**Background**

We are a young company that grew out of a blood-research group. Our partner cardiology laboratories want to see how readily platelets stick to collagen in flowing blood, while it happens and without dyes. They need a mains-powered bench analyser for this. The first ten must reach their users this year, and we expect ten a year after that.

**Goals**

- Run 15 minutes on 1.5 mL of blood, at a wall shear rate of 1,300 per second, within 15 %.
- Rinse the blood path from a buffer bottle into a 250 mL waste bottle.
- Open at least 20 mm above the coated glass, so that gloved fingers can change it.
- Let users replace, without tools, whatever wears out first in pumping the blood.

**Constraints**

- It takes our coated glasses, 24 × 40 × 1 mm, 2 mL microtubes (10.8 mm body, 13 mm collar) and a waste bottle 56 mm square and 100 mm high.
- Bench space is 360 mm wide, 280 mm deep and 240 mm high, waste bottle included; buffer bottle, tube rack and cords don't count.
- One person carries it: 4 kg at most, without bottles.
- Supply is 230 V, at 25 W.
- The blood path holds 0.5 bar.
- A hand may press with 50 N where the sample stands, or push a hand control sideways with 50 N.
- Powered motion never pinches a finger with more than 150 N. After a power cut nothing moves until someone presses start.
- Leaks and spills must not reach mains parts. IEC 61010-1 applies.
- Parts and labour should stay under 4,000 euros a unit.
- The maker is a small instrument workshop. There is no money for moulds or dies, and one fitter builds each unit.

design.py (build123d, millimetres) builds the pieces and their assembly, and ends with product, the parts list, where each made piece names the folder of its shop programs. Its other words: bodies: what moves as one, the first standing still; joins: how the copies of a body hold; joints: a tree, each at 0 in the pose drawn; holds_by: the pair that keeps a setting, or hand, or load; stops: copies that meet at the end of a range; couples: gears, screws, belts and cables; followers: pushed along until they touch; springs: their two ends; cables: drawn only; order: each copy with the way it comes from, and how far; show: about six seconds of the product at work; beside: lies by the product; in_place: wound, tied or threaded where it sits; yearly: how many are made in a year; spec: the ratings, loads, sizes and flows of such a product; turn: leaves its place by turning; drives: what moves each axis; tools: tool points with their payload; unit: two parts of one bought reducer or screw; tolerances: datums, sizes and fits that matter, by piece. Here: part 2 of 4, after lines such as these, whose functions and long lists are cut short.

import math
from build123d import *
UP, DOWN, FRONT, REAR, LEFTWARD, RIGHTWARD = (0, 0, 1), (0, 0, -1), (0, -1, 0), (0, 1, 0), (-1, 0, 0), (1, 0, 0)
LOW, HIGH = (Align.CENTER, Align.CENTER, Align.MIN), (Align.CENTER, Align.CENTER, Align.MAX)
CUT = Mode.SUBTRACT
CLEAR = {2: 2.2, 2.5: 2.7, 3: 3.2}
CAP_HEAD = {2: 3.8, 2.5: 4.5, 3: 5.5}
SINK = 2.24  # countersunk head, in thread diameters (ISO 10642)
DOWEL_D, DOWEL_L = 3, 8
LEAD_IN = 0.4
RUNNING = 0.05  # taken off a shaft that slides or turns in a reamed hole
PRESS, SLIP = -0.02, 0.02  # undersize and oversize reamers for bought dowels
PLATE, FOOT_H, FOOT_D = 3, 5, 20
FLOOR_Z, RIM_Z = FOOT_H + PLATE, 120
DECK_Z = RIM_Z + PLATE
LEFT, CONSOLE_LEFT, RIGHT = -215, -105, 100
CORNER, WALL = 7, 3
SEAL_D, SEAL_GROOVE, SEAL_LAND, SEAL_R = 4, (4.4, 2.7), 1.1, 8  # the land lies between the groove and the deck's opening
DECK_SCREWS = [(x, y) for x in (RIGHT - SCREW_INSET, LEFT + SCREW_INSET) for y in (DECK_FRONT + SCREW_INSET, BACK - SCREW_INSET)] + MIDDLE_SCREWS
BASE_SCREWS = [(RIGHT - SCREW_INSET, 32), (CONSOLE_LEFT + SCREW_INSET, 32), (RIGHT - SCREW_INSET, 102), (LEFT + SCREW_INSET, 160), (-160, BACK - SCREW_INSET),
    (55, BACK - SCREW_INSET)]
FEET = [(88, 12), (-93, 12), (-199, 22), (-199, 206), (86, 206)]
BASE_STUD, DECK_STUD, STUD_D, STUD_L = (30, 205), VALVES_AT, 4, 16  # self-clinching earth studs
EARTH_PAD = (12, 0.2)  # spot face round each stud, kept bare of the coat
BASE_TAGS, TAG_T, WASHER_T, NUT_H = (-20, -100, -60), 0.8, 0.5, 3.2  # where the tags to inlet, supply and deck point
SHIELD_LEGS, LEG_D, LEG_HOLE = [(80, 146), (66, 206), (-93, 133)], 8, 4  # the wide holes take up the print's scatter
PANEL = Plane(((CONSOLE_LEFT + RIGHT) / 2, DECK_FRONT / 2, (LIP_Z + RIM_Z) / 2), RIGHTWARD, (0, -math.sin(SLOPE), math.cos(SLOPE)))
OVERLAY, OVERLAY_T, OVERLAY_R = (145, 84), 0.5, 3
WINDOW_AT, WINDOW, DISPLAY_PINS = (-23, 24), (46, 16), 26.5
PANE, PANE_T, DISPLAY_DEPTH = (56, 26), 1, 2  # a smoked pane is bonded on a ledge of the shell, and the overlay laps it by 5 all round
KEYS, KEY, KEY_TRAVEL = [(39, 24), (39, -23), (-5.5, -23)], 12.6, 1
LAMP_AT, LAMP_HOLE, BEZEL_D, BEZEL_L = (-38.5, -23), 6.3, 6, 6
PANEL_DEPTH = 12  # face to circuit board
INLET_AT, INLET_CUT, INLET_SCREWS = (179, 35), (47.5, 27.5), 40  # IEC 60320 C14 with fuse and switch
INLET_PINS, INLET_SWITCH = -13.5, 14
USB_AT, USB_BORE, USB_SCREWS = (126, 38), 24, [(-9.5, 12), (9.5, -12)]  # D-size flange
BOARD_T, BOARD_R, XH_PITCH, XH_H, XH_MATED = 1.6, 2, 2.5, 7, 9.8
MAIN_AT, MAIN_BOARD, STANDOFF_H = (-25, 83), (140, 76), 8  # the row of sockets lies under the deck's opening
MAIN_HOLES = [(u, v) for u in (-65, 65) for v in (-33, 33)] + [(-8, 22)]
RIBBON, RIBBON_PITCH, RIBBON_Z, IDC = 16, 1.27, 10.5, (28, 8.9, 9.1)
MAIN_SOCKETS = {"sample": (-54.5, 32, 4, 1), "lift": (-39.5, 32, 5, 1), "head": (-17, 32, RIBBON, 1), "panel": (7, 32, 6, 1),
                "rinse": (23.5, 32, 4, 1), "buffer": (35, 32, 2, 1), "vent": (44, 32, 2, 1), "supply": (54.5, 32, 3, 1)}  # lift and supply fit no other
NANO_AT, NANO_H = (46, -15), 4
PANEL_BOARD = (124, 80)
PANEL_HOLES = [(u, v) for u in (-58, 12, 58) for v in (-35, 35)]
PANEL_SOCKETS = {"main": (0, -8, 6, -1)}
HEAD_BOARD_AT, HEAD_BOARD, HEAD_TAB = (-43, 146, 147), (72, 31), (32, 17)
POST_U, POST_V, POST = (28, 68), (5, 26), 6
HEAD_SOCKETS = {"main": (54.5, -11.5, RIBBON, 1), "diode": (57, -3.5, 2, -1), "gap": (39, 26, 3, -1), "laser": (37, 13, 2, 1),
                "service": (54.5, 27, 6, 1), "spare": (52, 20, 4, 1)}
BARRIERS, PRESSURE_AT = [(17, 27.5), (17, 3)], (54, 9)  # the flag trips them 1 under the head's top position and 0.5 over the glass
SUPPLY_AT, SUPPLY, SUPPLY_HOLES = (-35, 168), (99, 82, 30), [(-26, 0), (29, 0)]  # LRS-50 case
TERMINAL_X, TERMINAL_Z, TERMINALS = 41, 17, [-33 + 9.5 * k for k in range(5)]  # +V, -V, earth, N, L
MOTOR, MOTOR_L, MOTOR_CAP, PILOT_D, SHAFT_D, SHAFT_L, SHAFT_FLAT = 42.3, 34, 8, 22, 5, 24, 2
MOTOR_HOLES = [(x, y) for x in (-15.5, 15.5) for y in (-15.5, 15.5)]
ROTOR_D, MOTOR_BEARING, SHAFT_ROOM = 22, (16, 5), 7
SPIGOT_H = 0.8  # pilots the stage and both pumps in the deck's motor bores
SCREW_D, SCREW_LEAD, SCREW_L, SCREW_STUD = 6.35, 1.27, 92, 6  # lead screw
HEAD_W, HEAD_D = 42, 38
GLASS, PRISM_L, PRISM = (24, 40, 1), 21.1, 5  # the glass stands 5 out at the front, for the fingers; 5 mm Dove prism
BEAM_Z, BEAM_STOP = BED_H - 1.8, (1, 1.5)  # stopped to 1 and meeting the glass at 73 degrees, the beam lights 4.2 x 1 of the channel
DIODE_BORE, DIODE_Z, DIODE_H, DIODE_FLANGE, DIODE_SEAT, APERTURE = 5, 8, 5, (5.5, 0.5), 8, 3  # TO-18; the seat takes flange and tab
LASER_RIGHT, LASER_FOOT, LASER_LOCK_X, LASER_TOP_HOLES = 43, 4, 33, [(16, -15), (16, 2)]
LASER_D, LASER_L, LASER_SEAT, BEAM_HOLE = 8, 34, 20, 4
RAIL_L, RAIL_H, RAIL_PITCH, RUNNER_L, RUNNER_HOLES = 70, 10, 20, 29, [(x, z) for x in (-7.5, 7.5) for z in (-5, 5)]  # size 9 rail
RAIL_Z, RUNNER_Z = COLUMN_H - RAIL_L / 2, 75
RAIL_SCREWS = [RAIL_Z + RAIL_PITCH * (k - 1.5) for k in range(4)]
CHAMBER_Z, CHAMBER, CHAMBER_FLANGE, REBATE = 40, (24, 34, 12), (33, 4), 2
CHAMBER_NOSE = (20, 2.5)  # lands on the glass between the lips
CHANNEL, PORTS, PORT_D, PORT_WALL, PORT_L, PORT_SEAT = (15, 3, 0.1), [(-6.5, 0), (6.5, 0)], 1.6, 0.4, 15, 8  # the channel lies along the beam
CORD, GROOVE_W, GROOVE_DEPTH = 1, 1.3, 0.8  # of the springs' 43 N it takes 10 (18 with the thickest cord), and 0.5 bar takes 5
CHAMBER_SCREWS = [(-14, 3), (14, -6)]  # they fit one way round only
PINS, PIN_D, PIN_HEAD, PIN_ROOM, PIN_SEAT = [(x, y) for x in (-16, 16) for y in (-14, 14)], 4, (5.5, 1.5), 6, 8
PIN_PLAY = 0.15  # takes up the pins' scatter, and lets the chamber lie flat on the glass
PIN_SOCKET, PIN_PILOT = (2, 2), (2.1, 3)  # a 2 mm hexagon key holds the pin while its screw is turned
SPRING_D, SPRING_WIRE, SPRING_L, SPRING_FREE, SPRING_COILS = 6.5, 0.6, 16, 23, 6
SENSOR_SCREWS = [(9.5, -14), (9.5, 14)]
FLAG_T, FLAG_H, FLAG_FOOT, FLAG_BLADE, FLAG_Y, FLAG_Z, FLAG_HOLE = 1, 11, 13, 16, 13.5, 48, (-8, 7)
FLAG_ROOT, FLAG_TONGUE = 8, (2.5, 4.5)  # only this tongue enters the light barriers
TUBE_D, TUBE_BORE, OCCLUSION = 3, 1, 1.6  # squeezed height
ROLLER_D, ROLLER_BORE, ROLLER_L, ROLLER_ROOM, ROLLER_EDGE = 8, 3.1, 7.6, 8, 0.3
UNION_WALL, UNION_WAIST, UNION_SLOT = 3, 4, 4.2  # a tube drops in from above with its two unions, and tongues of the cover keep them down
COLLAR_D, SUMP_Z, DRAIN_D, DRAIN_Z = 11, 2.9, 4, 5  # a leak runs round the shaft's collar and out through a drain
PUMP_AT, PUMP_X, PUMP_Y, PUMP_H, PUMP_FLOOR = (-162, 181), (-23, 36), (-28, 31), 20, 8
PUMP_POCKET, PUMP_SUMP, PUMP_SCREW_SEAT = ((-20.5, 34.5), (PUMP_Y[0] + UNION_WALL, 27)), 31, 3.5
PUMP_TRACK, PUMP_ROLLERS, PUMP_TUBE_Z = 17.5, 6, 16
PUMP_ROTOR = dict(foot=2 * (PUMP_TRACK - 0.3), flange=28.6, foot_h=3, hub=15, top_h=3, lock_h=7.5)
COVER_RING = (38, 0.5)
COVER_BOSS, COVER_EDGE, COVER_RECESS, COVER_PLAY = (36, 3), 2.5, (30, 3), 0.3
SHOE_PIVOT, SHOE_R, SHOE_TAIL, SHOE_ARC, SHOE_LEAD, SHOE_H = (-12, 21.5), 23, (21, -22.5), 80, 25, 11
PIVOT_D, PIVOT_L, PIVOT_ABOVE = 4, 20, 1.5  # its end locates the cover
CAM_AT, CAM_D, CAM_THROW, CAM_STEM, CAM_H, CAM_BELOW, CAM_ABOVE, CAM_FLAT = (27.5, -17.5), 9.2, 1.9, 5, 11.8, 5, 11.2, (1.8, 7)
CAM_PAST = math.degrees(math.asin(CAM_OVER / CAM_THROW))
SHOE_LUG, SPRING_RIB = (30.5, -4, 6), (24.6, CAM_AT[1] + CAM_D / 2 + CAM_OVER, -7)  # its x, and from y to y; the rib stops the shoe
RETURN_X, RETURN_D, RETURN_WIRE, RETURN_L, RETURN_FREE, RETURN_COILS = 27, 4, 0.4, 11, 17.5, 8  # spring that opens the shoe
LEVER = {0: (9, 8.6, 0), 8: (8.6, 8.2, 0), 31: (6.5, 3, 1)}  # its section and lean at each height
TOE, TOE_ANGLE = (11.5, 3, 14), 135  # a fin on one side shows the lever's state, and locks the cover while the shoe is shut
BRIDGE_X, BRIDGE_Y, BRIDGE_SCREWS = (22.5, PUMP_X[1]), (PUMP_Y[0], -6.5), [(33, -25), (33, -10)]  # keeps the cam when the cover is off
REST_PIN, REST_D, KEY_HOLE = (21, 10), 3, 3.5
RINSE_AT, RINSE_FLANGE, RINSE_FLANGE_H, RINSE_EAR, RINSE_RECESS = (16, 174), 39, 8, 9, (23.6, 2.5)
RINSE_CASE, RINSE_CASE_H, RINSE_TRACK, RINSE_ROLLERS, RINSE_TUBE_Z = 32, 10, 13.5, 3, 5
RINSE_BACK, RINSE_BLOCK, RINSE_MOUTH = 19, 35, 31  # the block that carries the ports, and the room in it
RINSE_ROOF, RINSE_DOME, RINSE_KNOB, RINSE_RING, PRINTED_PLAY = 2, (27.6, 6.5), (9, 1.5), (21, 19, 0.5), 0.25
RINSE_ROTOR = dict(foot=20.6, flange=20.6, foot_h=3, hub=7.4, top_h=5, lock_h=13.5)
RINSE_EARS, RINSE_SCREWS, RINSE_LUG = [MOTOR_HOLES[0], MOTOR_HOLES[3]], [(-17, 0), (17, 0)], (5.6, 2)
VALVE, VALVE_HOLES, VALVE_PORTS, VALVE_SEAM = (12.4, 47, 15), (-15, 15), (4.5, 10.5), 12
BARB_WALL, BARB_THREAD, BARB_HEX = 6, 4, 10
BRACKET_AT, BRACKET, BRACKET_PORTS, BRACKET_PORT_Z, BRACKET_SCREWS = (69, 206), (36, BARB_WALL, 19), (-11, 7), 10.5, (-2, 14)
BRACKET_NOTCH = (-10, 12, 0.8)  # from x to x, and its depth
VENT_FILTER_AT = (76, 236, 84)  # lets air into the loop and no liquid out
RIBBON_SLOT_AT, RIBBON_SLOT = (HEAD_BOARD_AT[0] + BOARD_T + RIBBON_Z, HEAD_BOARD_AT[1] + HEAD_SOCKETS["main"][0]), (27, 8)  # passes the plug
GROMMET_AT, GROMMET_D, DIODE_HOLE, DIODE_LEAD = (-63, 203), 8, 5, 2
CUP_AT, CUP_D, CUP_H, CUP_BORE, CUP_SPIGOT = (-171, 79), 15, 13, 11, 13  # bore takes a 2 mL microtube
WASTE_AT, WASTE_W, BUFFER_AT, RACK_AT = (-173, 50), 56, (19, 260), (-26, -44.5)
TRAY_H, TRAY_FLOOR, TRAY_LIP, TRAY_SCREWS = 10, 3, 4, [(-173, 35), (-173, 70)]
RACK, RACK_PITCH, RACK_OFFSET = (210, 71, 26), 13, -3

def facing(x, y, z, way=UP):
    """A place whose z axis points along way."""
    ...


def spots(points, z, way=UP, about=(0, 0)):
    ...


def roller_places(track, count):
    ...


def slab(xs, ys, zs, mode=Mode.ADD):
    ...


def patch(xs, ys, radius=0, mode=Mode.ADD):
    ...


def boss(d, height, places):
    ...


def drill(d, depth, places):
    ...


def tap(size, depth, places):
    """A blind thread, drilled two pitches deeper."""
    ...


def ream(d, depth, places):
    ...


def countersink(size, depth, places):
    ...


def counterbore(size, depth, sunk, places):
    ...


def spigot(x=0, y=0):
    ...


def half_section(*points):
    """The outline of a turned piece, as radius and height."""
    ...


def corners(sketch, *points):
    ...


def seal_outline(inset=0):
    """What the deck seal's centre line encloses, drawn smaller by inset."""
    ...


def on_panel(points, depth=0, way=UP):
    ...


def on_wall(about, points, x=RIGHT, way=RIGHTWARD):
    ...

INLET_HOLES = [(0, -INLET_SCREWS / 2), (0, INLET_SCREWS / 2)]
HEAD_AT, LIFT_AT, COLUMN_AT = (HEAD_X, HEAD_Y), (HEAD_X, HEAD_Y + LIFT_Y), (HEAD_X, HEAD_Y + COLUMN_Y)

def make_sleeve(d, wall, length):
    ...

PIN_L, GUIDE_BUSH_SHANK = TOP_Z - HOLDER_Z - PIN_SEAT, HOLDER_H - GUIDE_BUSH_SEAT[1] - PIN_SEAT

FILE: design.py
def make_guide_pin():
    r, (head, thick) = (PIN_D - PIN_PLAY) / 2, PIN_HEAD
    with BuildPart() as pin:
        revolve(half_section((0, -thick), (head / 2, -thick), (head / 2, 0), (r, 0), (r, PIN_L - 0.3), (r - 0.3, PIN_L), (0, PIN_L)), Axis.Z)
        tap(2, 6, spots([(0, 0)], PIN_L))
        drill(*PIN_PILOT, spots([(0, 0)], -thick, DOWN))
        hex_socket(PIN_SOCKET[0], PIN_SOCKET[1] - thick, PIN_SOCKET[1])
    return pin.part


def make_clamp_spring():
    return make_sleeve(SPRING_D, SPRING_WIRE, SPRING_L)


def make_flow_chamber():
    width, length, height = CHAMBER
    ys = (-HEAD_D / 2, length - HEAD_D / 2)
    with BuildPart() as chamber:
        slab((-CHAMBER_NOSE[0] / 2, CHAMBER_NOSE[0] / 2), ys, (0, height))
        slab((-width / 2, width / 2), ys, (CHAMBER_NOSE[1], height))
        slab((-CHAMBER_FLANGE[0] / 2, CHAMBER_FLANGE[0] / 2), ys, (height - CHAMBER_FLANGE[1], height))
        with BuildSketch():
            SlotOverall(CHANNEL[0] + 2 * GROOVE_W, CHANNEL[1] + 2 * GROOVE_W)
            SlotOverall(*CHANNEL[:2], mode=CUT)
        extrude(amount=GROOVE_DEPTH, mode=CUT)
        with BuildSketch():
            SlotOverall(*CHANNEL[:2])
        extrude(amount=CHANNEL[2], mode=CUT)
        drill(PORT_D + 0.05, PORT_SEAT, spots(PORTS, height))
        drill(TUBE_BORE, height, spots(PORTS, height))
        drill(2.5, CHAMBER_FLANGE[1], spots(CHAMBER_SCREWS, height))
    return chamber.part


def make_flag():
    """The foot lies on x = 0, the blade's back on y = 0."""
    with BuildPart() as flag:
        with BuildSketch() as section:
            Polygon((0, -FLAG_FOOT), (FLAG_T, -FLAG_FOOT), (FLAG_T, -FLAG_T), (FLAG_BLADE, -FLAG_T), (FLAG_BLADE, 0), (0, 0), align=None)
            fillet(corners(section, (FLAG_T, -FLAG_T)), FLAG_T)
            fillet(corners(section, (0, 0)), 2 * FLAG_T)
        extrude(amount=FLAG_H)
        for zs in ((0, FLAG_TONGUE[0]), (FLAG_TONGUE[1], FLAG_H)):
            slab((FLAG_ROOT, FLAG_BLADE), (-FLAG_T, 0), zs, CUT)
        drill(CLEAR[2.5], FLAG_T, [facing(FLAG_T, *FLAG_HOLE, RIGHTWARD)])
    return flag.part


POST_H, POST_TAPS = HEAD_BOARD_AT[2] + HEAD_BOARD[1] - DECK_Z - 1, [HEAD_BOARD_AT[2] - DECK_Z + v for v in POST_V]


def make_board_post():
    with BuildPart() as post:
        Box(POST, POST, POST_H, align=LOW)
        drill(2.5, POST, [facing(POST / 2, 0, z, RIGHTWARD) for z in POST_TAPS])
        tap(3, 7, spots([(0, 0)], 0, DOWN))
    return post.part


# ---------------------------------------------------------------- pumps


def tube_ends(track):
    return [track - TUBE_D / 2, TUBE_D / 2 - track]


def union_slots(track, wall, zs):
    """Two slots through the wall that spans wall in y."""
    for x in tube_ends(track):
        slab((x - UNION_SLOT / 2, x + UNION_SLOT / 2), wall, zs, CUT)


def union_tongues(track, wall, width, drop):
    """A cover's tongues reach down those slots to just over the unions."""
    for x in tube_ends(track):
        slab((x - width / 2, x + width / 2), wall, (UNION_SLOT / 2 - drop, 0))


def sump(d, top):
    with BuildSketch(Plane.XY.offset(top)) as room:
        Circle(d / 2)
        Circle(COLLAR_D / 2, mode=CUT)
    extrude(room.sketch, amount=SUMP_Z - top, mode=CUT)


PUMP_WALL, RINSE_WALL = (PUMP_Y[0], PUMP_Y[0] + UNION_WALL), (RINSE_BACK - UNION_WALL, RINSE_BACK)


def make_pump_body():
    front, ((left, right), (near, _)) = PUMP_Y[0], PUMP_POCKET
    with BuildPart() as body:
        with BuildSketch():
            patch(PUMP_X, PUMP_Y, 3)
        extrude(amount=PUMP_H)
        spigot()
        with BuildSketch(Plane.XY.offset(PUMP_H)) as pocket:
            patch(*PUMP_POCKET)
            patch((SPRING_RIB[0], PUMP_X[1]), SPRING_RIB[1:], mode=CUT)
            fillet(pocket.vertices().group_by(Axis.Y)[-1], 10)
            fillet(corners(pocket, (right, near)), right - CAM_AT[0])  # the cam swings through this corner
            fillet(corners(pocket, (left, near), *[(right, y) for y in SPRING_RIB[1:]]), 2.2)
        extrude(amount=PUMP_FLOOR - PUMP_H, mode=CUT)
        union_slots(PUMP_TRACK, PUMP_WALL, (PUMP_TUBE_Z - UNION_WAIST / 2, PUMP_H))
        sump(PUMP_SUMP, PUMP_FLOOR)
        drill(DRAIN_D, -PUMP_X[0] - PUMP_SUMP / 2 + 1, [facing(PUMP_X[0], 0, DRAIN_Z, LEFTWARD)])
        drill(SHAFT_ROOM, PUMP_FLOOR + SPIGOT_H, spots([(0, 0)], PUMP_FLOOR))
        counterbore(3, PUMP_FLOOR, PUMP_FLOOR - PUMP_SCREW_SEAT, spots(MOTOR_HOLES, PUMP_FLOOR))
        ream(PIVOT_D + PRESS, PUMP_FLOOR, spots([SHOE_PIVOT], PUMP_FLOOR))
        ream(CAM_STEM, PUMP_FLOOR, spots([CAM_AT], PUMP_FLOOR))
        tap(2, 6, spots(BRIDGE_SCREWS, PUMP_H))
        drill(KEY_HOLE, UNION_WALL, [facing(0, front, PUMP_TUBE_Z, FRONT)])  # key hole for the rotor's set screw
        drill(REST_D + 0.1, UNION_WALL, [facing(REST_PIN[0], front, REST_PIN[1], FRONT)])
    return body.part


def make_pump_cover():
    """It lifts off by hand once the lever is open, and the tube then comes out upward."""
    with BuildPart() as cover:
        with BuildSketch():
            patch(PUMP_X, PUMP_Y, 3)
            patch((BRIDGE_X[0] - COVER_PLAY, PUMP_X[1] + 10), (PUMP_Y[0] - 10, BRIDGE_Y[1] + COVER_PLAY), 3 + COVER_PLAY, CUT)
        extrude(amount=PLATE)
        boss(*COVER_BOSS, spots([(0, 0)], PLATE))
        chamfer(cover.edges().group_by(Axis.Z)[-1], COVER_EDGE)
        union_tongues(PUMP_TRACK, PUMP_WALL, UNION_WAIST, PUMP_H - PUMP_TUBE_Z)
        boss(*COVER_RING, spots([(0, 0)], 0, DOWN))
        drill(COVER_RECESS[0], COVER_RECESS[1] + COVER_RING[1], spots([(0, 0)], -COVER_RING[1], DOWN))
        ream(PIVOT_D + 0.2, PIVOT_ABOVE + 0.3, spots([SHOE_PIVOT], 0, DOWN))
    return cover.part


def make_cam_bridge():
    with BuildPart() as bridge:
        with BuildSketch():
            patch(BRIDGE_X, BRIDGE_Y, 3)
        extrude(amount=PLATE)
        ream(CAM_STEM + RUNNING, PLATE, spots([CAM_AT], 0, DOWN))
        countersink(2, PLATE, spots(BRIDGE_SCREWS, PLATE))
    return bridge.part


def make_pump_shoe():
    """The track, which swings clear of the tube when the cam lets go of its tail."""
    def polar(radius, degrees):
        return radius * math.cos(math.radians(degrees)), radius * math.sin(math.radians(degrees))

    pivot, (tail, tip), (lug, near, far) = math.degrees(math.atan2(SHOE_PIVOT[1], SHOE_PIVOT[0])), SHOE_TAIL, SHOE_LUG
    with BuildPart() as shoe:
        with BuildSketch() as outline:
            with BuildLine():
                ThreePointArc(polar(PUMP_TRACK, 0), polar(PUMP_TRACK, SHOE_ARC / 2), polar(PUMP_TRACK, SHOE_ARC))
                lead_in = polar(PUMP_TRACK / math.cos(math.radians(SHOE_LEAD)), SHOE_ARC + SHOE_LEAD)
                Polyline(polar(PUMP_TRACK, SHOE_ARC), lead_in, polar(PUMP_TRACK + 3, pivot), polar(SHOE_R, pivot))
                ThreePointArc(polar(SHOE_R, pivot), polar(SHOE_R, 90), polar(SHOE_R, 55))
                Polyline(polar(SHOE_R, 55), (lug, far), (lug, near), (tail, near), (tail, tip), (PUMP_TRACK + 0.5, tip), polar(PUMP_TRACK, 0))
            make_face()
            fillet(corners(outline, (tail, near)), 2.2)
            with Locations(SHOE_PIVOT):
                Circle(PIVOT_D + 0.2)
        extrude(amount=SHOE_H)
        ream(PIVOT_D + 0.1, SHOE_H, spots([SHOE_PIVOT], SHOE_H))
        drill(RETURN_D + 0.4, SPRING_RIB[2] + RETURN_L - near, [facing(RETURN_X, near, SHOE_H / 2, FRONT)])
    return shoe.part


def make_shoe_spring():
    return make_sleeve(RETURN_D, RETURN_WIRE, RETURN_L)


def make_pump_cam():
    r, top = (CAM_STEM - RUNNING) / 2, CAM_H + CAM_ABOVE
    with BuildPart() as cam:
        revolve(half_section((0, -CAM_BELOW), (r - 0.3, -CAM_BELOW), (r, 0.3 - CAM_BELOW), (r, top - 0.3), (r - 0.3, top), (0, top)), Axis.Z)
        boss(CAM_D, CAM_H, [Pos(-CAM_THROW, 0, 0)])
        slab((CAM_FLAT[0], r + 1), (-r, r), (top - CAM_FLAT[1], top), CUT)  # flat for the lever
    return cam.part


def make_pump_lever():
    with BuildPart() as lever:
        for z, (wide, thick, lean) in LEVER.items():
            with BuildSketch(Plane((lean, 0, z))):
                RectangleRounded(wide, thick, thick / 2.5)
        loft(ruled=True)
        reach, thick, height = TOE
        with BuildSketch(Plane.XZ.rotated((0, 0, TOE_ANGLE + CAM_PAST))):
            Polygon((0, 0), (reach, 0), (reach, thick), (0, height), align=None)
        extrude(amount=thick / 2, both=True)
        drill(CAM_STEM + 0.15, 1.5, spots([(0, 0)], 0, DOWN))
        with BuildSketch():
            Circle((CAM_STEM + 0.15) / 2)
            patch((CAM_FLAT[0] + 0.1, CAM_STEM), (-CAM_STEM, CAM_STEM), mode=CUT)
        extrude(amount=CAM_FLAT[1] + 0.7, mode=CUT)
    return lever.part


def make_spool(size, track, count, lock):
    """A pump rotor: two flanges with the rollers' pins between them, and a set screw on the shaft's flat."""
    low, high = size["foot_h"], size["foot_h"] + ROLLER_ROOM
    foot, flange, hub, height = size["foot"] / 2, size["flange"] / 2, size["hub"] / 2, high + size["top_h"]
    with BuildPart() as rotor:
        revolve(half_section((0, 0), (foot, 0), (foot, low), (hub, low), (hub, high), (flange, high), (flange, height - LEAD_IN),
            (flange - LEAD_IN, height), (0, height)), Axis.Z)
        ream(SHAFT_D, height, spots([(0, 0)], 0, DOWN))
        drill(DOWEL_D + PRESS, height, spots(roller_places(track, count), 0, DOWN))
        drill(3, hub if size["lock_h"] < high else flange, [lock])
    return rotor.part


def make_sample_rotor():
    return make_spool(PUMP_ROTOR, PUMP_TRACK, PUMP_ROLLERS, facing(0, -PUMP_ROTOR["hub"] / 2, PUMP_ROTOR["lock_h"], FRONT))


def make_rinse_rotor():
    return make_spool(RINSE_ROTOR, RINSE_TRACK, RINSE_ROLLERS, facing(-RINSE_ROTOR["flange"] / 2, 0, RINSE_ROTOR["lock_h"], LEFTWARD))


def make_roller():
    with BuildPart() as roller:
        Cylinder(ROLLER_D / 2, ROLLER_L, align=LOW)
        chamfer(roller.edges().filter_by(GeomType.CIRCLE), ROLLER_EDGE)  # leads the tube in
        drill(ROLLER_BORE, ROLLER_L, spots([(0, 0)], ROLLER_L))
    return roller.part


def make_rinse_flange():
    radius, reach = RINSE_FLANGE / 2, math.hypot(*RINSE_EARS[1])
    lean = math.degrees(math.acos((radius - RINSE_EAR / 2) / reach))
    with BuildPart() as flange:
        with BuildSketch():
            Circle(radius)
            for x, y in RINSE_EARS:
                ways = [Vector(x, y).normalized().rotate(Axis.Z, side * lean) for side in (-1, 1)]
                Polygon((0, 0), ways[0] * radius, Vector(x, y) + ways[0] * RINSE_EAR / 2, Vector(x, y) + ways[1] * RINSE_EAR / 2, ways[1] * radius, align=None)
            with Locations(*RINSE_EARS):
                Circle(RINSE_EAR / 2)
        extrude(amount=RINSE_FLANGE_H)
        spigot()
        boss(2 * RINSE_TRACK - RUNNING, SPIGOT_H, spots([(0, 0)], RINSE_FLANGE_H))
        drill(RINSE_RECESS[0], RINSE_RECESS[1] + SPIGOT_H, spots([(0, 0)], RINSE_FLANGE_H + SPIGOT_H))
        sump(RINSE_RECESS[0], RINSE_FLANGE_H - RINSE_RECESS[1])
        drill(DRAIN_D, radius - RINSE_RECESS[0] / 2 + 1, [facing(0, radius, DRAIN_Z, REAR)])
        drill(SHAFT_ROOM, RINSE_FLANGE_H + SPIGOT_H, spots([(0, 0)], RINSE_FLANGE_H))
        counterbore(3, RINSE_FLANGE_H, RINSE_FLANGE_H - PUMP_SCREW_SEAT, spots(RINSE_EARS, RINSE_FLANGE_H))
        tap(2, 5, spots(RINSE_SCREWS, RINSE_FLANGE_H))
    return flange.part


def rinse_outline():
    with BuildSketch() as outline:
        patch((-RINSE_BLOCK / 2, RINSE_BLOCK / 2), (0, RINSE_BACK))
        fillet(outline.vertices().group_by(Axis.Y)[-1], 1)
        Circle(RINSE_CASE / 2)
        with Locations(*RINSE_SCREWS):
            Circle(RINSE_LUG[0] / 2)
    return outline.sketch


def make_rinse_case():
    """It is open at the top; the tube is laid in between track and rotor, and drawn down by one turn of the rollers."""
    mouth = [(side * RINSE_MOUTH / 2, RINSE_WALL[0]) for side in (1, -1)]
    with BuildPart() as case:
        extrude(rinse_outline(), amount=RINSE_CASE_H)
        with BuildSketch() as room:  # the track runs out toward the ports
            Polygon((RINSE_TRACK, 0), *mouth, (-RINSE_TRACK, 0), align=None)
            fillet(corners(room, *mouth), 1.6)
            Circle(RINSE_TRACK)
        extrude(amount=RINSE_CASE_H, mode=CUT)
        union_slots(RINSE_TRACK, (RINSE_WALL[0] - 1, RINSE_BACK), (RINSE_TUBE_Z - UNION_WAIST / 2, RINSE_CASE_H))
        drill(CLEAR[2] + 0.2, RINSE_CASE_H, spots(RINSE_SCREWS, RINSE_CASE_H))
    return case.part


def make_rinse_lid():
    (dome, height), rim = RINSE_DOME, RINSE_LUG[1]
    with BuildPart() as lid:
        Cylinder(dome / 2, height, align=LOW)
        fillet(lid.edges().group_by(Axis.Z)[-1], 1.5)
        extrude(rinse_outline(), amount=rim)
        with BuildSketch(Plane.XY.offset(height)):
            Circle(RINSE_RING[0] / 2)
            Circle(RINSE_RING[1] / 2, mode=CUT)
        extrude(amount=RINSE_RING[2])
        boss(*RINSE_KNOB, spots([(0, 0)], height))
        boss(2 * RINSE_TRACK - PRINTED_PLAY, SPIGOT_H, spots([(0, 0)], 0, DOWN))
        union_tongues(RINSE_TRACK, RINSE_WALL, UNION_SLOT - 2 * PRINTED_PLAY, RINSE_CASE_H - RINSE_TUBE_Z)
        drill(RINSE_RECESS[0], SPIGOT_H + height - RINSE_ROOF, spots([(0, 0)], -SPIGOT_H, DOWN))
        drill(CLEAR[2] + 0.2, rim, spots(RINSE_SCREWS, rim))
    return lid.part


def make_port_bracket():
    with BuildPart() as bracket:
        Box(*BRACKET, align=LOW)
        fillet(bracket.edges().filter_by(Axis.Y).group_by(Axis.Z)[-1], 2)
        with BuildSketch(Plane.XZ):
            patch(BRACKET_NOTCH[:2], (BRACKET[2] - BRACKET_NOTCH[2], 2 * BRACKET[2]), 4.2)
        extrude(amount=BRACKET[1], both=True, mode=CUT)
        drill(BARB_THREAD, BRACKET[1], [facing(x, -BRACKET[1] / 2, BRACKET_PORT_Z, FRONT) for x in BRACKET_PORTS])
        tap(3, 9, spots([(x, 0) for x in BRACKET_SCREWS], 0, DOWN))
    return bracket.part


# ---------------------------------------------------------------- circuit boards

HEAD_HOLES = [(u, v) for u in POST_U for v in POST_V]


def make_plain_board(size, holes):
    with BuildPart() as board:
        with BuildSketch():
            RectangleRounded(*size, BOARD_R)
            with Locations(*holes):
                Circle(CLEAR[3] / 2, mode=CUT)
        extrude(amount=BOARD_T)
    return board.part


def make_main_board():
    return make_plain_board(MAIN_BOARD, MAIN_HOLES)


def make_panel_board():
    return make_plain_board(PANEL_BOARD, PANEL_HOLES)


def make_head_board():
    (length, height), (tab, drop) = HEAD_BOARD, HEAD_TAB
    with BuildPart() as board:
        with BuildSketch() as outline:
            Polygon((0, 0), (length - tab, 0), (length - tab, -drop), (length, -drop), (length, height), (0, height), align=None)
            fillet(outline.vertices(), 1)
            with Locations(*HEAD_HOLES):
                Circle(CLEAR[2.5] / 2, mode=CUT)
        extrude(amount=BOARD_T)
    return board.part


# ---------------------------------------------------------------- bought parts


def hex_socket(size, z, depth):
    with BuildSketch(Plane.XY.offset(z - depth)) as socket:
        RegularPolygon(size / 2, 6, major_radius=False)
    extrude(socket.sketch, amount=depth, mode=CUT)


def make_cap_screw(size, length):
    with BuildPart() as screw:
        Cylinder(CAP_HEAD[size] / 2, size, align=LOW)
        Cylinder(size / 2, length, align=HIGH)
        hex_socket(size - 0.5, size, size / 2)
    return screw.part


def make_sunk_screw(size, length):
    head = SINK * size / 2
    with BuildPart() as screw:
        revolve(half_section((0, 0), (0, -length), (size / 2, -length), (size / 2, size / 2 - head), (head, 0)), Axis.Z)
        hex_socket(size * 2 / 3, 0, size * 0.4)
    return screw.part


def make_button_screw(length):
    with BuildPart() as screw:
        revolve(half_section((0, 1.65), (0, -length), (1.5, -length), (1.5, 0), (2.85, 0), (2.85, 0.4), (2.2, 1.2), (1.3, 1.65)), Axis.Z)
        hex_socket(2, 1.65, 1)
    return screw.part


def make_set_screw(length):
    with BuildPart() as screw:
        Cylinder(1.5, length, align=HIGH)
        hex_socket(1.5, 0, 1.2)
    return screw.part


def make_nut(size, flats, height):
    with BuildPart() as nut:
        with BuildSketch():
            RegularPolygon(flats / 2, 6, major_radius=False)
            Circle(size / 2, mode=CUT)
        extrude(amount=height)
    return nut.part


def make_dowel(d, length):
    with BuildPart() as dowel:
        Cylinder(d / 2, length, align=LOW)
        chamfer(dowel.edges().filter_by(GeomType.CIRCLE), d / 10)
    return dowel.part


def make_stud():
    with BuildPart() as stud:
        Cylinder(STUD_D / 2, STUD_L, align=LOW)
    return stud.part


def make_ring(outside, inside, height, align=LOW):
    with BuildPart() as washer:
        Cylinder(outside / 2, height, align=align)
        Cylinder(inside / 2, height, align=align, mode=CUT)
    return washer.part


def make_chamber_seal():
    """An O-ring as it lies round the channel."""
    end, radius = (CHANNEL[0] - CHANNEL[1]) / 2, (CHANNEL[1] + CORD) / 2
    with BuildPart() as seal:
        with BuildLine() as path:
            for side in (1, -1):
                Line((-side * end, -side * radius), (side * end, -side * radius))
                ThreePointArc((side * end, -side * radius), (side * (end + radius), 0), (side * end, side * radius))
        with BuildSketch(Plane((-end, -radius, 0), z_dir=RIGHTWARD)):
            Circle(CORD / 2)
        sweep(path=path.line)
    return seal.part


def make_deck_seal():
    """A sponge cord as it lies in the shell's groove."""
    path = seal_outline().wire()
    with BuildPart() as seal:
        with BuildSketch(Plane(path @ 0, z_dir=path % 0)):
            Circle(SEAL_D / 2)
        sweep(path=path)
    return seal.part


def make_grommet():
    r, bore = GROMMET_D / 2, DIODE_LEAD / 2
    with BuildPart() as grommet:
        revolve(half_section((bore, -2), (r - 0.3, -2), (r + 0.7, 0), (r, 0), (r, PLATE), (r + 2, PLATE), (r + 2, PLATE + 1.5), (bore, PLATE + 1.5)), Axis.Z)
    return grommet.part


def make_ribbon_grommet():
    """Its slit closes on the ribbon."""
    length, width = RIBBON_SLOT
    half, way = width / 2, RIBBON * RIBBON_PITCH
    with BuildPart() as grommet:
        with BuildSketch():
            RectangleRounded(width, length, 1.5)
        extrude(amount=PLATE)
        with BuildSketch(Plane.XY.offset(PLATE)):
            RectangleRounded(width + 4, length + 4, 3.5)
        extrude(amount=2)
        with BuildSketch(Plane.XZ):  # barbs along both sides
            Polygon((0.3 - half, -2), (half - 0.3, -2), (half + 0.7, 0), (-half - 0.7, 0), align=None)
        extrude(amount=way / 2, both=True)
        Box(RIBBON_PITCH, way, 4 * PLATE, mode=CUT)
    return grommet.part


def make_foot():
    with BuildPart() as foot:
        revolve(half_section((1.65, 0), (1.65, -2), (3.5, -2), (3.5, -FOOT_H), (FOOT_D / 2 - 1, -FOOT_H), (FOOT_D / 2, 0)), Axis.Z)
    return foot.part


def make_standoff():
    with BuildPart() as standoff:
        with BuildSketch():
            RegularPolygon(2.75, 6, major_radius=False)
        extrude(amount=STANDOFF_H)
        Cylinder(1.5, PLATE, align=HIGH)
        drill(3, 6, [Pos(0, 0, STANDOFF_H)])
    return standoff.part


def make_ring_terminal():
    with BuildPart() as terminal:
        with BuildSketch():
            Circle(4)
            patch((0, 9), (-1.5, 1.5))
            Circle(2.15, mode=CUT)
        extrude(amount=TAG_T)
        boss(3.6, 9, [facing(7, 0, 1.8, RIGHTWARD)])
    return terminal.part


def motor_section(top, height):
    with BuildSketch(Plane.XY.offset(top - height)) as section:
        Rectangle(MOTOR, MOTOR)
        chamfer(section.vertices(), 4.5)
    extrude(section.sketch, amount=height)


def make_motor_caps(bore):
    with BuildPart() as caps:
        motor_section(0, MOTOR_CAP)
        motor_section(MOTOR_CAP - MOTOR_L, MOTOR_CAP)
        Cylinder(PILOT_D / 2 - 0.02, 2, align=LOW)
        drill(bore + 0.6, MOTOR_L + 2, [Pos(0, 0, 2)])
        drill(MOTOR_BEARING[0], MOTOR_BEARING[1] + 1, [facing(0, 0, -MOTOR_CAP, DOWN), facing(0, 0, MOTOR_CAP - MOTOR_L)])
        drill(3, 4.5, spots(MOTOR_HOLES, 0))
        slab((-4, 4), (-MOTOR / 2 - 3, -MOTOR / 2), (2 - MOTOR_L, 6 - MOTOR_L))  # lead outlet
    return caps.part


def make_motor_stator():
    with BuildPart() as stator:
        motor_section(-MOTOR_CAP, MOTOR_L - 2 * MOTOR_CAP)
        drill(ROTOR_D + 0.4, MOTOR_L, [Pos(0, 0, 0)])
        with PolarLocations(15, 8, 22.5):  # slots between the eight wound poles
            Box(6, 4, 2 * MOTOR_L, mode=CUT)
    return stator.part


def make_motor_rotor():
    with BuildPart() as rotor:
        boss(SHAFT_D - 0.02, SHAFT_L + MOTOR_L - 1, [Pos(0, 0, 1 - MOTOR_L)])
        chamfer(rotor.edges().group_by(Axis.Z)[-1], 0.3)
        boss(7, MOTOR_L - 2 * MOTOR_CAP + 1.8, [Pos(0, 0, MOTOR_CAP - MOTOR_L - 0.9)])
        boss(ROTOR_D, MOTOR_L - 2 * MOTOR_CAP - 2, [Pos(0, 0, MOTOR_CAP + 1 - MOTOR_L)])
        slab((-SHAFT_D, SHAFT_D), (-SHAFT_D, -SHAFT_FLAT), (SHAFT_L - 15, SHAFT_L), CUT)
    return rotor.part


def make_lift_rotor():
    """The hollow rotor is the lead screw's nut."""
    with BuildPart() as rotor:
        boss(10 - 0.02, MOTOR_L - 4.4, [Pos(0, 0, 2.2 - MOTOR_L)])
        boss(12, MOTOR_L - 2 * MOTOR_CAP + 1.8, [Pos(0, 0, MOTOR_CAP - MOTOR_L - 0.9)])
        boss(ROTOR_D, MOTOR_L - 2 * MOTOR_CAP - 2, [Pos(0, 0, MOTOR_CAP + 1 - MOTOR_L)])
        drill(SCREW_D + 0.1, MOTOR_L, [Pos(0, 0, 0)])
    return rotor.part


def make_lead_screw():
    with BuildPart() as screw:
        Cylinder(SCREW_D / 2, SCREW_L, align=HIGH)
        Cylinder(2, SCREW_STUD, align=LOW)
    return screw.part


def rail_section(play):
    with BuildSketch() as section:
        half = [(4.5 + play, 0), (4.5 + play, -3), (3.7 + play, -3.8), (3.7 + play, -4.4), (4.5 + play, -5.2), (4.5 + play, -6.5 - play)]
        Polygon(*[(-x, y) for x, y in half], *half[::-1], align=None)
    return section.sketch

def make_rail():
    with BuildPart() as rail:
        extrude(rail_section(0), amount=RAIL_L / 2, both=True)
        counterbore(3, 6.5, 3.5, [facing(0, -6.5, z - RAIL_Z, FRONT) for z in RAIL_SCREWS])
    return rail.part


def make_runner():
    with BuildPart() as runner:
        slab((-10, 10), (-RAIL_H, -2), (-9.5, 9.5))
        slab((-9.7, 9.7), (0.4 - RAIL_H, -2), (-RUNNER_L / 2, RUNNER_L / 2))
        extrude(rail_section(0.05), amount=RUNNER_L, both=True, mode=CUT)
        drill(3, 3, [facing(x, -RAIL_H, z, FRONT) for x, z in RUNNER_HOLES])
    return runner.part


def make_prism():
    with BuildPart() as prism:
        with BuildSketch(Plane.XZ):
            Polygon((PRISM - PRISM_L / 2, 0), (PRISM_L / 2 - PRISM, 0), (PRISM_L / 2, PRISM), (-PRISM_L / 2, PRISM), align=None)
        extrude(amount=PRISM / 2, both=True)
    return prism.part


def make_block(length, width, height):
    with BuildPart() as block:
        Box(length, width, height, align=LOW)
    return block.part


def make_photodiode():
    flange, thick = DIODE_FLANGE
    with BuildPart() as diode:
        Cylinder(2.35, DIODE_H, align=HIGH)
        boss(flange, thick, [Pos(0, 0, -DIODE_H)])
        slab((0, flange / 2 + 1), (-0.5, 0.5), (-DIODE_H, thick - DIODE_H))  # index tab
        boss(0.5, DIODE_Z - DIODE_H, spots([(-1.27, 0), (1.27, 0)], -DIODE_H, DOWN))
    return diode.part


def make_laser():
    with BuildPart() as laser:
        Cylinder(LASER_D / 2 - 0.02, LASER_L, align=LOW)
        boss(5, 2, [Pos(0, 0, LASER_L)])
        drill(3, 1, [facing(0, 0, 0, DOWN)])
    return laser.part


def make_gap_sensor():
    with BuildPart() as sensor:
        slab((7.5, 11.5), (-17, 17), (-3.5, 0))
        slab((7.5, 19), (-2, 9), (-9, 0))
        drill(2, 3.5, spots(SENSOR_SCREWS, 0))
    return sensor.part


def make_light_barrier():
    with BuildPart() as barrier:
        Box(13.5, 6.4, 10.8, align=LOW)
        slab((-2.5, 2.5), (-4, 4), (2.8, 11), CUT)
    return barrier.part


def make_pressure_sensor():
    with BuildPart() as sensor:
        Box(10, 10, 4, align=LOW)
        Cylinder(1.6, 11, align=LOW)
        drill(1, 8, [Pos(0, 0, 11)])
    return sensor.part


LUER_MOUTH, LUER_TIP, LUER_L, LUER_TAPER, LUER_HUB = 4.27, 4, 7.5, 0.06, 6.5  # Luer slip, ISO 80369-7
FILTER_D, FILTER_L, ADAPTER_L, BUSH_L, STUB_L = 21, 19.5, 13.5, 6, 9
ADAPTER_Z = FILTER_L - 4.8  # where the two tapers have seized


def luer_socket():
    """Half the outline of a female Luer, from its floor round the mouth at z = 0."""
    return [((LUER_MOUTH - LUER_TAPER * LUER_L) / 2, LUER_L), (LUER_MOUTH / 2, 0), (LUER_HUB / 2, 0)]


def make_filter():
    root = FILTER_L - LUER_L
    with BuildPart() as disc:
        revolve(half_section((1, LUER_L), *luer_socket(), (LUER_HUB / 2, LUER_L - 1), (FILTER_D / 2, LUER_L), (FILTER_D / 2, root - 1),
            ((LUER_TIP + LUER_TAPER * LUER_L) / 2, root), (LUER_TIP / 2, FILTER_L), (1, FILTER_L)), Axis.Z)
    return disc.part


def make_luer_adapter():
    with BuildPart() as adapter:
        revolve(half_section((0.4, LUER_L), *luer_socket(), (LUER_HUB / 2 - 0.5, LUER_L + 1), (0.9, LUER_L + 1), (0.9, ADAPTER_L), (0.4, ADAPTER_L)), Axis.Z)
    return adapter.part


BRANCH_LEG = 7


def make_branch(legs):
    """A barbed tee or cross."""
    with BuildPart() as branch:
        Box(4, 4, 4)
        ways = (LEFTWARD, RIGHTWARD, REAR, FRONT)[:legs]
        boss(1.8, BRANCH_LEG, [facing(0, 0, 0, way) for way in ways])
        drill(0.8, BRANCH_LEG, [facing(*(BRANCH_LEG * v for v in way), way) for way in ways[:2]])
        drill(0.6, BRANCH_LEG, [facing(*(BRANCH_LEG * v for v in way), way) for way in ways[2:]])
    return branch.part


BARB_OUT, BARB_IN, UNION_IN = 7.5, BARB_WALL + 5, UNION_WALL + 1.5


def barb_nose():
    """Half the outline of a fitting's outer collar and barb."""
    return [(3.5, 0), (3.5, 2), (3, 2.5), (0.8, 2.5), (0.8, BARB_OUT - 2), (0.6, BARB_OUT), (0.4, BARB_OUT)]


def make_barb():
    with BuildPart() as barb:
        with BuildSketch():
            RegularPolygon(BARB_HEX / 2, 6, major_radius=False)
            Circle(1, mode=CUT)
        extrude(amount=2)
        revolve(half_section((0.4, -BARB_IN), (0.6, -BARB_IN), (0.8, 2 - BARB_IN), (0.8, -BARB_WALL), (BARB_THREAD / 2, -BARB_WALL), (BARB_THREAD / 2, 0),
            *barb_nose()), Axis.Z)
    return barb.part


def make_pump_union():
    """Its waist lies in a slot of the pump's wall."""
    collar, tip = UNION_IN - 1, UNION_IN + 5
    with BuildPart() as union:
        revolve(half_section((0.4, -tip), (0.6, -tip), (0.8, 2 - tip), (0.8, -UNION_IN), (2.75, -UNION_IN), (2.75, -collar), (UNION_WAIST / 2, -collar),
            (UNION_WAIST / 2, 0), *barb_nose()), Axis.Z)
    return union.part


def make_pump_tube(track, leg):
    radius = track - TUBE_D / 2
    with BuildPart() as tube:
        with BuildLine() as path:
            Line((radius, -leg), (radius, 0))
            ThreePointArc((radius, 0), (0, radius), (-radius, 0))
            Line((-radius, 0), (-radius, -leg))
        with BuildSketch(Plane((radius, -leg, 0), z_dir=REAR)):
            Circle(TUBE_D / 2)
            Circle(TUBE_BORE / 2, mode=CUT)
        sweep(path=path.line)
    return tube.part


def make_valve():
    width, length, height = VALVE
    with BuildPart() as valve:
        Box(*VALVE, align=LOW)
        chamfer(valve.edges().group_by(Axis.Z)[-1], 0.5)
        with BuildSketch(Plane.XZ.offset(-VALVE_SEAM)):  # seam between coil and valve body
            patch((-width, width), (0, 2 * height))
            patch((0.3 - width / 2, width / 2 - 0.3), (0, height - 0.3), mode=CUT)
        extrude(amount=0.4, mode=CUT)
        slab((-3.5, 3.5), (-length / 2, 2 - length / 2), (height - 5, height), CUT)  # lead outlet
        drill(4, 0.4, [facing(0, length / 2 - 5, height), facing(0, -length / 2, 6, FRONT)])  # manual override, coil plug
        boss(1.8, 6, [facing(0, length / 2, z, REAR) for z in VALVE_PORTS])
        drill(0.8, 10, [facing(0, length / 2 + 6, z, REAR) for z in VALVE_PORTS])
        drill(2, 4, spots([(0, y) for y in VALVE_HOLES], 0, DOWN))
    return valve.part


def make_xh_socket(ways):
    width = (ways - 1) * XH_PITCH
    with BuildPart() as socket:
        Box(width + 4.9, 5.75, XH_H, align=LOW)
        slab((-width / 2 - 1.6, width / 2 + 1.6), (-2.05, 2.05), (2, XH_H), CUT)
        with Locations((-width / 2, -2.5, 3), (width / 2, -2.5, 3)):  # key ways
            Box(1.2, 1.2, XH_H, align=LOW, mode=CUT)
    return socket.part


def make_xh_plug(ways):
    width = (ways - 1) * XH_PITCH
    with BuildPart() as plug:
        slab((-width / 2 - 1.61, width / 2 + 1.61), (-2.06, 2.06), (2, XH_MATED))
        slab((-width / 2 - 2.4, width / 2 + 2.4), (-2.06, 2.06), (XH_MATED - 1, XH_MATED))
        with Locations((-width / 2, -2.3, 3.5), (width / 2, -2.3, 3.5)):
            Box(0.9, 0.8, 5, align=LOW)
    return plug.part


def make_idc_socket():
    length, width, height = IDC
    with BuildPart() as socket:
        Box(*IDC, align=LOW)
        slab((1.2 - length / 2, length / 2 - 1.2), (1.2 - width / 2, width / 2 - 1.2), (2.5, height), CUT)
        slab((-2.2, 2.2), (0, width), (2.5, height), CUT)  # key way
    return socket.part


def make_idc_plug():
    half, thick = IDC[0] / 2 - 1.19, IDC[1] / 2 - 1.19
    with BuildPart() as plug:
        slab((-half, half), (-thick, thick), (2.5, RIBBON_Z + 2))
        slab((-1.9, 1.9), (0, thick + 1), (3.5, IDC[2]))
    return plug.part


def make_nano():
    with BuildPart() as nano:
        for y in (-7.62, 7.62):
            slab((-19, 19), (y - 1.27, y + 1.27), (0, NANO_H))
        slab((-21.6, 21.6), (-8.9, 8.9), (NANO_H, NANO_H + BOARD_T))
        slab((14, 23), (-3.8, 3.8), (NANO_H + BOARD_T, NANO_H + BOARD_T + 4))
        slab((-4, 3), (-3.5, 3.5), (NANO_H + BOARD_T, NANO_H + BOARD_T + 1.2))
    return nano.part


def make_display():
    with BuildPart() as display:
        for x in (-DISPLAY_PINS, DISPLAY_PINS):
            slab((x - 1.27, x + 1.27), (-5, 5), (0, 6.5))
        slab((-28, 28), (-13, 13), (6.5, 7.7))
        slab((-WINDOW[0] / 2 - 1.5, WINDOW[0] / 2 + 1.5), (-WINDOW[1] / 2 - 1.5, WINDOW[1] / 2 + 1.5), (7.7, PANEL_DEPTH - DISPLAY_DEPTH))
    return display.part


KEY_BODY_H = PANEL_DEPTH - WALL - 1 - KEY_TRAVEL


def make_key_switch():
    with BuildPart() as switch:
        Box(12, 12, KEY_BODY_H, align=LOW)
        slab((-2.05, 2.05), (-2.05, 2.05), (1.5, KEY_BODY_H), CUT)
    return switch.part


def make_key_cap():
    with BuildPart() as cap:
        slab((-KEY / 2, KEY / 2), (-KEY / 2, KEY / 2), (PANEL_DEPTH - WALL, PANEL_DEPTH + 1.2))
        chamfer(cap.edges().group_by(Axis.Z)[-1], 0.8)
        slab((-7.3, 7.3), (-7.3, 7.3), (KEY_BODY_H + KEY_TRAVEL, PANEL_DEPTH - WALL))
        slab((-2, 2), (-2, 2), (3, PANEL_DEPTH - WALL))
    return cap.part


def make_lamp():
    with BuildPart() as lamp:
        Cylinder(2, PANEL_DEPTH - BEZEL_L - 0.5, align=LOW)
        Cylinder(1.5, PANEL_DEPTH - 1, align=LOW)
        fillet(lamp.edges().group_by(Axis.Z)[-1], 1.4)
    return lamp.part


def make_bezel():
    with BuildPart() as bezel:
        revolve(half_section((1.7, -BEZEL_L), (BEZEL_D / 2, -BEZEL_L), (BEZEL_D / 2, 0), (3.7, 0), (3.5, 1.5), (2.8, 1.5), (1.7, -1.5)), Axis.Z)
    return bezel.part


def make_bezel_lens():
    """It closes the bezel's cone over the lamp."""
    with BuildPart() as lens:
        revolve(half_section((0, -0.6), (2.03, -0.6), (2.25, 0), (2.25, 1.2), (0, 1.2)), Axis.Z)
        fillet(lens.edges().group_by(Axis.Z)[-1], 1)
    return lens.part


def make_supply():
    length, width, height = SUPPLY
    edge, span = TERMINAL_X - 8.5, (TERMINALS[0] - 5.5, TERMINALS[-1] + 5.5)
    with BuildPart() as supply:
        slab((-length / 2, edge), (-width / 2, width / 2), (0, height))
        Box(length, width, 5, align=LOW)
        slab((edge, length / 2 - 2), span, (0, TERMINAL_Z))
        for y in TERMINALS + [TERMINALS[-1] + 9.5]:
            slab((edge, length / 2 - 2), (y - 5.5, y - 4), (0, height - 5))
        boss(6.6, 2.5, spots([(TERMINAL_X, y) for y in TERMINALS], TERMINAL_Z))
        with Locations((-8.5, 0, height)):
            with GridLocations(8, 8, 8, 8):
                Box(4, 4, 4, mode=CUT)
        drill(3, 4, spots(SUPPLY_HOLES, 0, DOWN))
    return supply.part


def c13_outline(play):
    with BuildSketch() as outline:
        with Locations((0, INLET_PINS)):
            w, h = 12 + play, 8 + play
            Polygon((-w, -h), (w, -h), (w, h - 5), (w - 5, h), (5 - w, h), (-w, h - 5), align=None)
    return outline.sketch


INLET_DEEP, INLET_TAB = 24, 8
INLET_TABS = {"live": (7, INLET_PINS - 2), "neutral": (-7, INLET_PINS - 2), "earth": (0, INLET_PINS + 2),
              "live in": (7, INLET_SWITCH - 4), "neutral in": (-7, INLET_SWITCH - 4), "live out": (4, INLET_SWITCH + 4), "neutral out": (-4, INLET_SWITCH + 4)}


def make_inlet():
    with BuildPart() as inlet:
        with BuildSketch() as flange:
            Polygon((-15.5, -25.7), (15.5, -25.7), (26, 0), (15.5, 25.7), (-15.5, 25.7), (-26, 0), align=None)
            fillet(flange.vertices(), 4)
        extrude(amount=3)
        with BuildSketch():
            RectangleRounded(INLET_CUT[1] - 0.4, INLET_CUT[0] - 0.4, 2.3)
        extrude(amount=-INLET_DEEP)
        extrude(Pos(0, 0, 3) * c13_outline(0), amount=-16.5, mode=CUT)
        slab((-9.6, 9.6), (INLET_SWITCH - 6.5, INLET_SWITCH + 6.5), (-6, 3), CUT)
        slab((-12, 12), (-3.7, 4.3), (2.5, 3), CUT)  # fuse drawer
        with Locations(*[(x, y, -INLET_DEEP) for x, y in INLET_TABS.values()]):
            Box(0.8, 4.8, INLET_TAB, align=HIGH)
        countersink(3, 3, spots([(x, y) for y, x in INLET_HOLES], 3))
    return inlet.part


def make_rocker():
    with BuildPart() as rocker:
        with BuildSketch(Plane.XZ):
            Polygon((-8.2, -3), (8.2, -3), (8.8, 1.8), (0, 1.8), (-8.8, 4.5), align=None)
        extrude(amount=6.45, both=True)
    return rocker.part


MAINS_PLUG_L, USB_PLUG_L = 52, 42


def make_mains_plug():
    with BuildPart() as plug:
        extrude(Pos(0, 0, 3) * c13_outline(0.02), amount=-16.5)
        for z, size in ((3, (25, 18)), (14, (25, 18)), (30, (17, 14))):
            with BuildSketch(Plane.XY.offset(z)):
                with Locations((0, INLET_PINS)):
                    RectangleRounded(*size, 3)
        loft(ruled=True)
        for k in range(6):  # grip ribs
            slab((k / 2 - 8, 8 - k / 2), (INLET_PINS + k / 4 - 9.3, INLET_PINS - k / 4 + 9.3), (15 + 2 * k, 16 + 2 * k))
        boss(8, MAINS_PLUG_L - 30, [Pos(0, INLET_PINS, 30)])
        for k in range(4):  # bend guard
            boss(13 - k, 3.5, [Pos(0, INLET_PINS, 31.5 + 5.5 * k)])
    return plug.part


def make_usb_socket():
    with BuildPart() as socket:
        with BuildSketch():
            RectangleRounded(26, 31, 3.5)
        extrude(amount=2.2)
        Cylinder(USB_BORE / 2 - 0.3, 26, align=HIGH)
        drill(20, 1.5, [Pos(0, 0, 2.2)])
        slab((-4, 4), (-3.65, 3.65), (-8, 2), CUT)
        countersink(3, 2.2, spots(USB_SCREWS, 2.2))
    return socket.part


def make_usb_plug():
    with BuildPart() as plug:
        slab((-4.01, 4.01), (-3.66, 3.66), (-8, 6))
        with BuildSketch(Plane.XY.offset(6)):
            RectangleRounded(12, 12, 2.5)
        extrude(amount=24)
        boss(5.5, USB_PLUG_L - 30, [Pos(0, 0, 30)])
        for k in range(3):
            boss(9 - k * 0.7, 2.5, [Pos(0, 0, 30 + 4 * k)])
    return plug.part


def bottle_neck(d, z0, z1):
    boss(d, z1 - z0, [Pos(0, 0, z0)])
    for k in (1, 2):  # thread
        boss(d + 2, 1.5, [Pos(0, 0, z1 - 4.5 * k)])


def make_waste_bottle():
    with BuildPart() as bottle:
        Box(WASTE_W, WASTE_W, 83, align=LOW)
        fillet(bottle.edges(), 5)
        bottle_neck(41, 82, 100)
        with BuildPart(mode=CUT) as room:
            slab((-27, 27), (-27, 27), (1, 82))
            fillet(room.edges(), 4)
        drill(38, 20, [Pos(0, 0, 100)])
    return bottle.part


def make_buffer_bottle():
    with BuildPart() as bottle:
        revolve(half_section((0, 0), (34, 0), (37, 3), (37, 100), (25, 116), (25, 125), (26, 126), (26, 128), (25, 129), (25, 136), (23.5, 136), (23.5, 115.5),
                             (36, 99.5), (36, 3.5), (33.5, 1), (0, 1)), Axis.Z)
    return bottle.part


def make_microtube():
    with BuildPart() as tube:
        revolve(half_section((0, -39), (1.8, -38), (5.4, -34), (5.4, 0), (6.5, 0), (6.5, 1), (4.5, 1), (4.5, -34), (1.2, -37.2), (0, -38)), Axis.Z)
    return tube.part


def make_rack():
    length, width, height = RACK
    with BuildPart() as rack:
        with BuildSketch():
            RectangleRounded(length, width, 3)
        extrude(amount=height)
        with BuildSketch(Plane.XY.offset(13)):  # grips at both ends
            RectangleRounded(length + 16, width - 6, 3)
        extrude(amount=3)
        with Locations((0, RACK_OFFSET, height)):
            with GridLocations(RACK_PITCH, RACK_PITCH, 16, 5):
                Cylinder(CUP_BORE / 2, height - 2, align=HIGH, mode=CUT)
            with GridLocations(RACK_PITCH, RACK_PITCH, 15, 4):  # dimples between the places
                Cylinder(2.25, 0.3, align=HIGH, mode=CUT)
        slab((-55, 55), (-width / 2 - 0.4, -width / 2), (12.6, 13.4))  # rib along the front
    return rack.part


def make_tube_band(length, tails=0):
    """Tape or a tie round two tubes."""
    with BuildPart() as band:
        with BuildSketch():
            SlotOverall(7, 3.4)
            if tails:
                patch((-3.5 - tails / 2, 3.5 + tails), (-0.5, 0.5))
            SlotOverall(6.2, 2.6, mode=CUT)
        extrude(amount=length / 2, both=True)
    return band.part


# ---------------------------------------------------------------- where each copy stands


def on_deck(about, z=0):
    return Pos(about[0], about[1], DECK_Z + z)


def within(frame, places):
    return [frame * place for place in places]


def socket_place(frame, socket):
    u, v, _, side = socket
    return frame * (Pos(u, v, BOARD_T) if side > 0 else Pos(u, v, 0) * Rot(0, 180, 0))


HEAD, COLUMN_FOOT, PUMP, RINSE = on_deck(HEAD_AT), on_deck(COLUMN_AT), on_deck(PUMP_AT), on_deck(RINSE_AT)
MOTORS = [Pos(*at, RIM_Z) for at in (PUMP_AT, RINSE_AT)]
LIFT_MOTOR = Pos(*LIFT_AT, RIM_Z)
MAIN_FRAME = Pos(*MAIN_AT, FLOOR_Z + STANDOFF_H)
PANEL_FRAME = PANEL.location * Pos(0, 0, -PANEL_DEPTH - BOARD_T)
HEAD_FRAME = Location(Plane(HEAD_BOARD_AT, REAR, RIGHTWARD))
INLET = Location(Plane((RIGHT, *INLET_AT), UP, RIGHTWARD))
USB = Location(Plane((RIGHT, *USB_AT), REAR, RIGHTWARD))
SLEEVE = HEAD * Location(Plane((LASER_RIGHT, 0, BEAM_Z), REAR, RIGHTWARD))
SAMPLE_ROTOR = PUMP * Pos(0, 0, PUMP_FLOOR + 0.5)
RINSE_ROTOR_AT = RINSE * Pos(0, 0, RINSE_FLANGE_H + RINSE_TUBE_Z - ROLLER_ROOM / 2 - RINSE_ROTOR["foot_h"])
ROLLER_PLAY = (ROLLER_ROOM - ROLLER_L) / 2
CAM, SHOE = PUMP * Pos(*CAM_AT, PUMP_FLOOR) * Rot(0, 0, -CAM_PAST), PUMP * Pos(0, 0, PUMP_FLOOR + 0.2)
NOZZLE = HEAD_FRAME * Pos(*PRESSURE_AT, BOARD_T + 4.5)
FILTERS = [NOZZLE, Pos(*VENT_FILTER_AT)]
ADAPTERS = [place * Pos(0, 0, ADAPTER_Z) for place in FILTERS]
CROSS = Pos((ADAPTERS[0] * Pos(0, 0, ADAPTER_L + 0.5 + BRANCH_LEG)).position)
# On each pad: toothed washer, tag and nut. The inlet's earth is alone under the base's first nut; the other two tags have a second one.
BASE_PAD, DECK_PAD = facing(*BASE_STUD, FLOOR_Z - EARTH_PAD[1]), facing(*DECK_STUD, RIM_Z + EARTH_PAD[1], DOWN)
FIRST_NUT = WASHER_T + TAG_T
TAG_HEIGHTS = (WASHER_T, FIRST_NUT + NUT_H, FIRST_NUT + NUT_H + TAG_T)
UPPER_WASHER = BASE_PAD * Pos(0, 0, TAG_HEIGHTS[-1] + TAG_T)
TEE = Pos(-128, 122, DECK_Z + 2) * Rot(90, 0, 0)
BAND = Pos(-121, 94, 137)
TIE = Location(Plane((-112, 116, 200), (0.76, -0.65, 0), (0.55, 0.643, 0.53)))
SOCKETS = {(board, name): (socket_place(frame, socket), socket[2]) for board, frame, sockets in
           (("main", MAIN_FRAME, MAIN_SOCKETS), ("panel", PANEL_FRAME, PANEL_SOCKETS), ("head", HEAD_FRAME, HEAD_SOCKETS)) for name, socket in sockets.items()}
PLUGS = {key: socket for key, socket in SOCKETS.items() if key[1] not in ("service", "spare")}
XH_WAYS = (2, 3, 4, 5, 6)

AT = {
    "Base": [Pos(0, 0, FOOT_H)],
    "Foot": spots(FEET, FOOT_H),
    "Foot screw": spots(FEET, FOOT_H - 2, DOWN),
    "Tray": [Pos(0, 0, FLOOR_Z)],
    "Tray screw": spots(TRAY_SCREWS, FLOOR_Z + TRAY_FLOOR),
    "Power supply": [Pos(*SUPPLY_AT, FLOOR_Z)],
    "Supply screw": spots(SUPPLY_HOLES, FOOT_H, DOWN, SUPPLY_AT),
    "Earth stud": [facing(*BASE_STUD, FOOT_H), facing(*DECK_STUD, DECK_Z, DOWN)],
    "Earth tag": [*[BASE_PAD * Pos(0, 0, z) * Rot(0, 0, angle) for z, angle in zip(TAG_HEIGHTS, BASE_TAGS)], DECK_PAD * Pos(0, 0, WASHER_T) * Rot(0, 0, 90)],
    "Earth washer": [BASE_PAD, UPPER_WASHER, DECK_PAD],
    "Earth nut": [BASE_PAD * Pos(0, 0, FIRST_NUT), UPPER_WASHER * Pos(0, 0, WASHER_T), DECK_PAD * Pos(0, 0, FIRST_NUT)],
    "Standoff": spots(MAIN_HOLES, FLOOR_Z, about=MAIN_AT),
    "Main board": [MAIN_FRAME],
    "Main board screw": within(MAIN_FRAME, spots(MAIN_HOLES, BOARD_T)),
    "Controller module": [MAIN_FRAME * Pos(*NANO_AT, BOARD_T)],
    "Shell": [Pos(0, 0, 0)],
    "Insert": spots(BASE_SCREWS, FLOOR_Z, DOWN) + spots(DECK_SCREWS, RIM_Z) + on_panel(PANEL_HOLES, PANEL_DEPTH, DOWN),
    "Base screw": spots(BASE_SCREWS, FOOT_H, DOWN),
    "Drip shield": [Pos(0, 0, 0)],
    "Shield insert": spots(SHIELD_LEGS, FLOOR_Z, DOWN),
    "Shield screw": spots(SHIELD_LEGS, FOOT_H, DOWN),
    "Overlay": on_panel([(0, 0)], OVERLAY_T),
    "Display pane": on_panel([WINDOW_AT], OVERLAY_T + PANE_T),
    "Key diaphragm": on_panel(KEYS, WALL),
    "Lamp bezel": on_panel([LAMP_AT]),
    "Bezel lens": on_panel([LAMP_AT]),
    "Bezel nut": on_panel([LAMP_AT], WALL, DOWN),
    "Panel board": [PANEL_FRAME],
    "Panel board screw": within(PANEL_FRAME, spots(PANEL_HOLES, 0, DOWN)),
    "Display": on_panel([WINDOW_AT], PANEL_DEPTH),
    "Key switch": on_panel(KEYS, PANEL_DEPTH),
    "Lit key": on_panel(KEYS[:2], PANEL_DEPTH),
    "Dark key": on_panel(KEYS[2:], PANEL_DEPTH),
    "Lamp": on_panel([LAMP_AT], PANEL_DEPTH),
    "Mains inlet": [INLET],
    "Mains rocker": [INLET * Pos(0, INLET_SWITCH, 2)],
    "Mains plug": [INLET],
    "USB socket": [USB],
    "USB plug": [USB],
    "Socket screw": on_wall(INLET_AT, INLET_HOLES, RIGHT + 3) + on_wall(USB_AT, USB_SCREWS, RIGHT + 2.2),
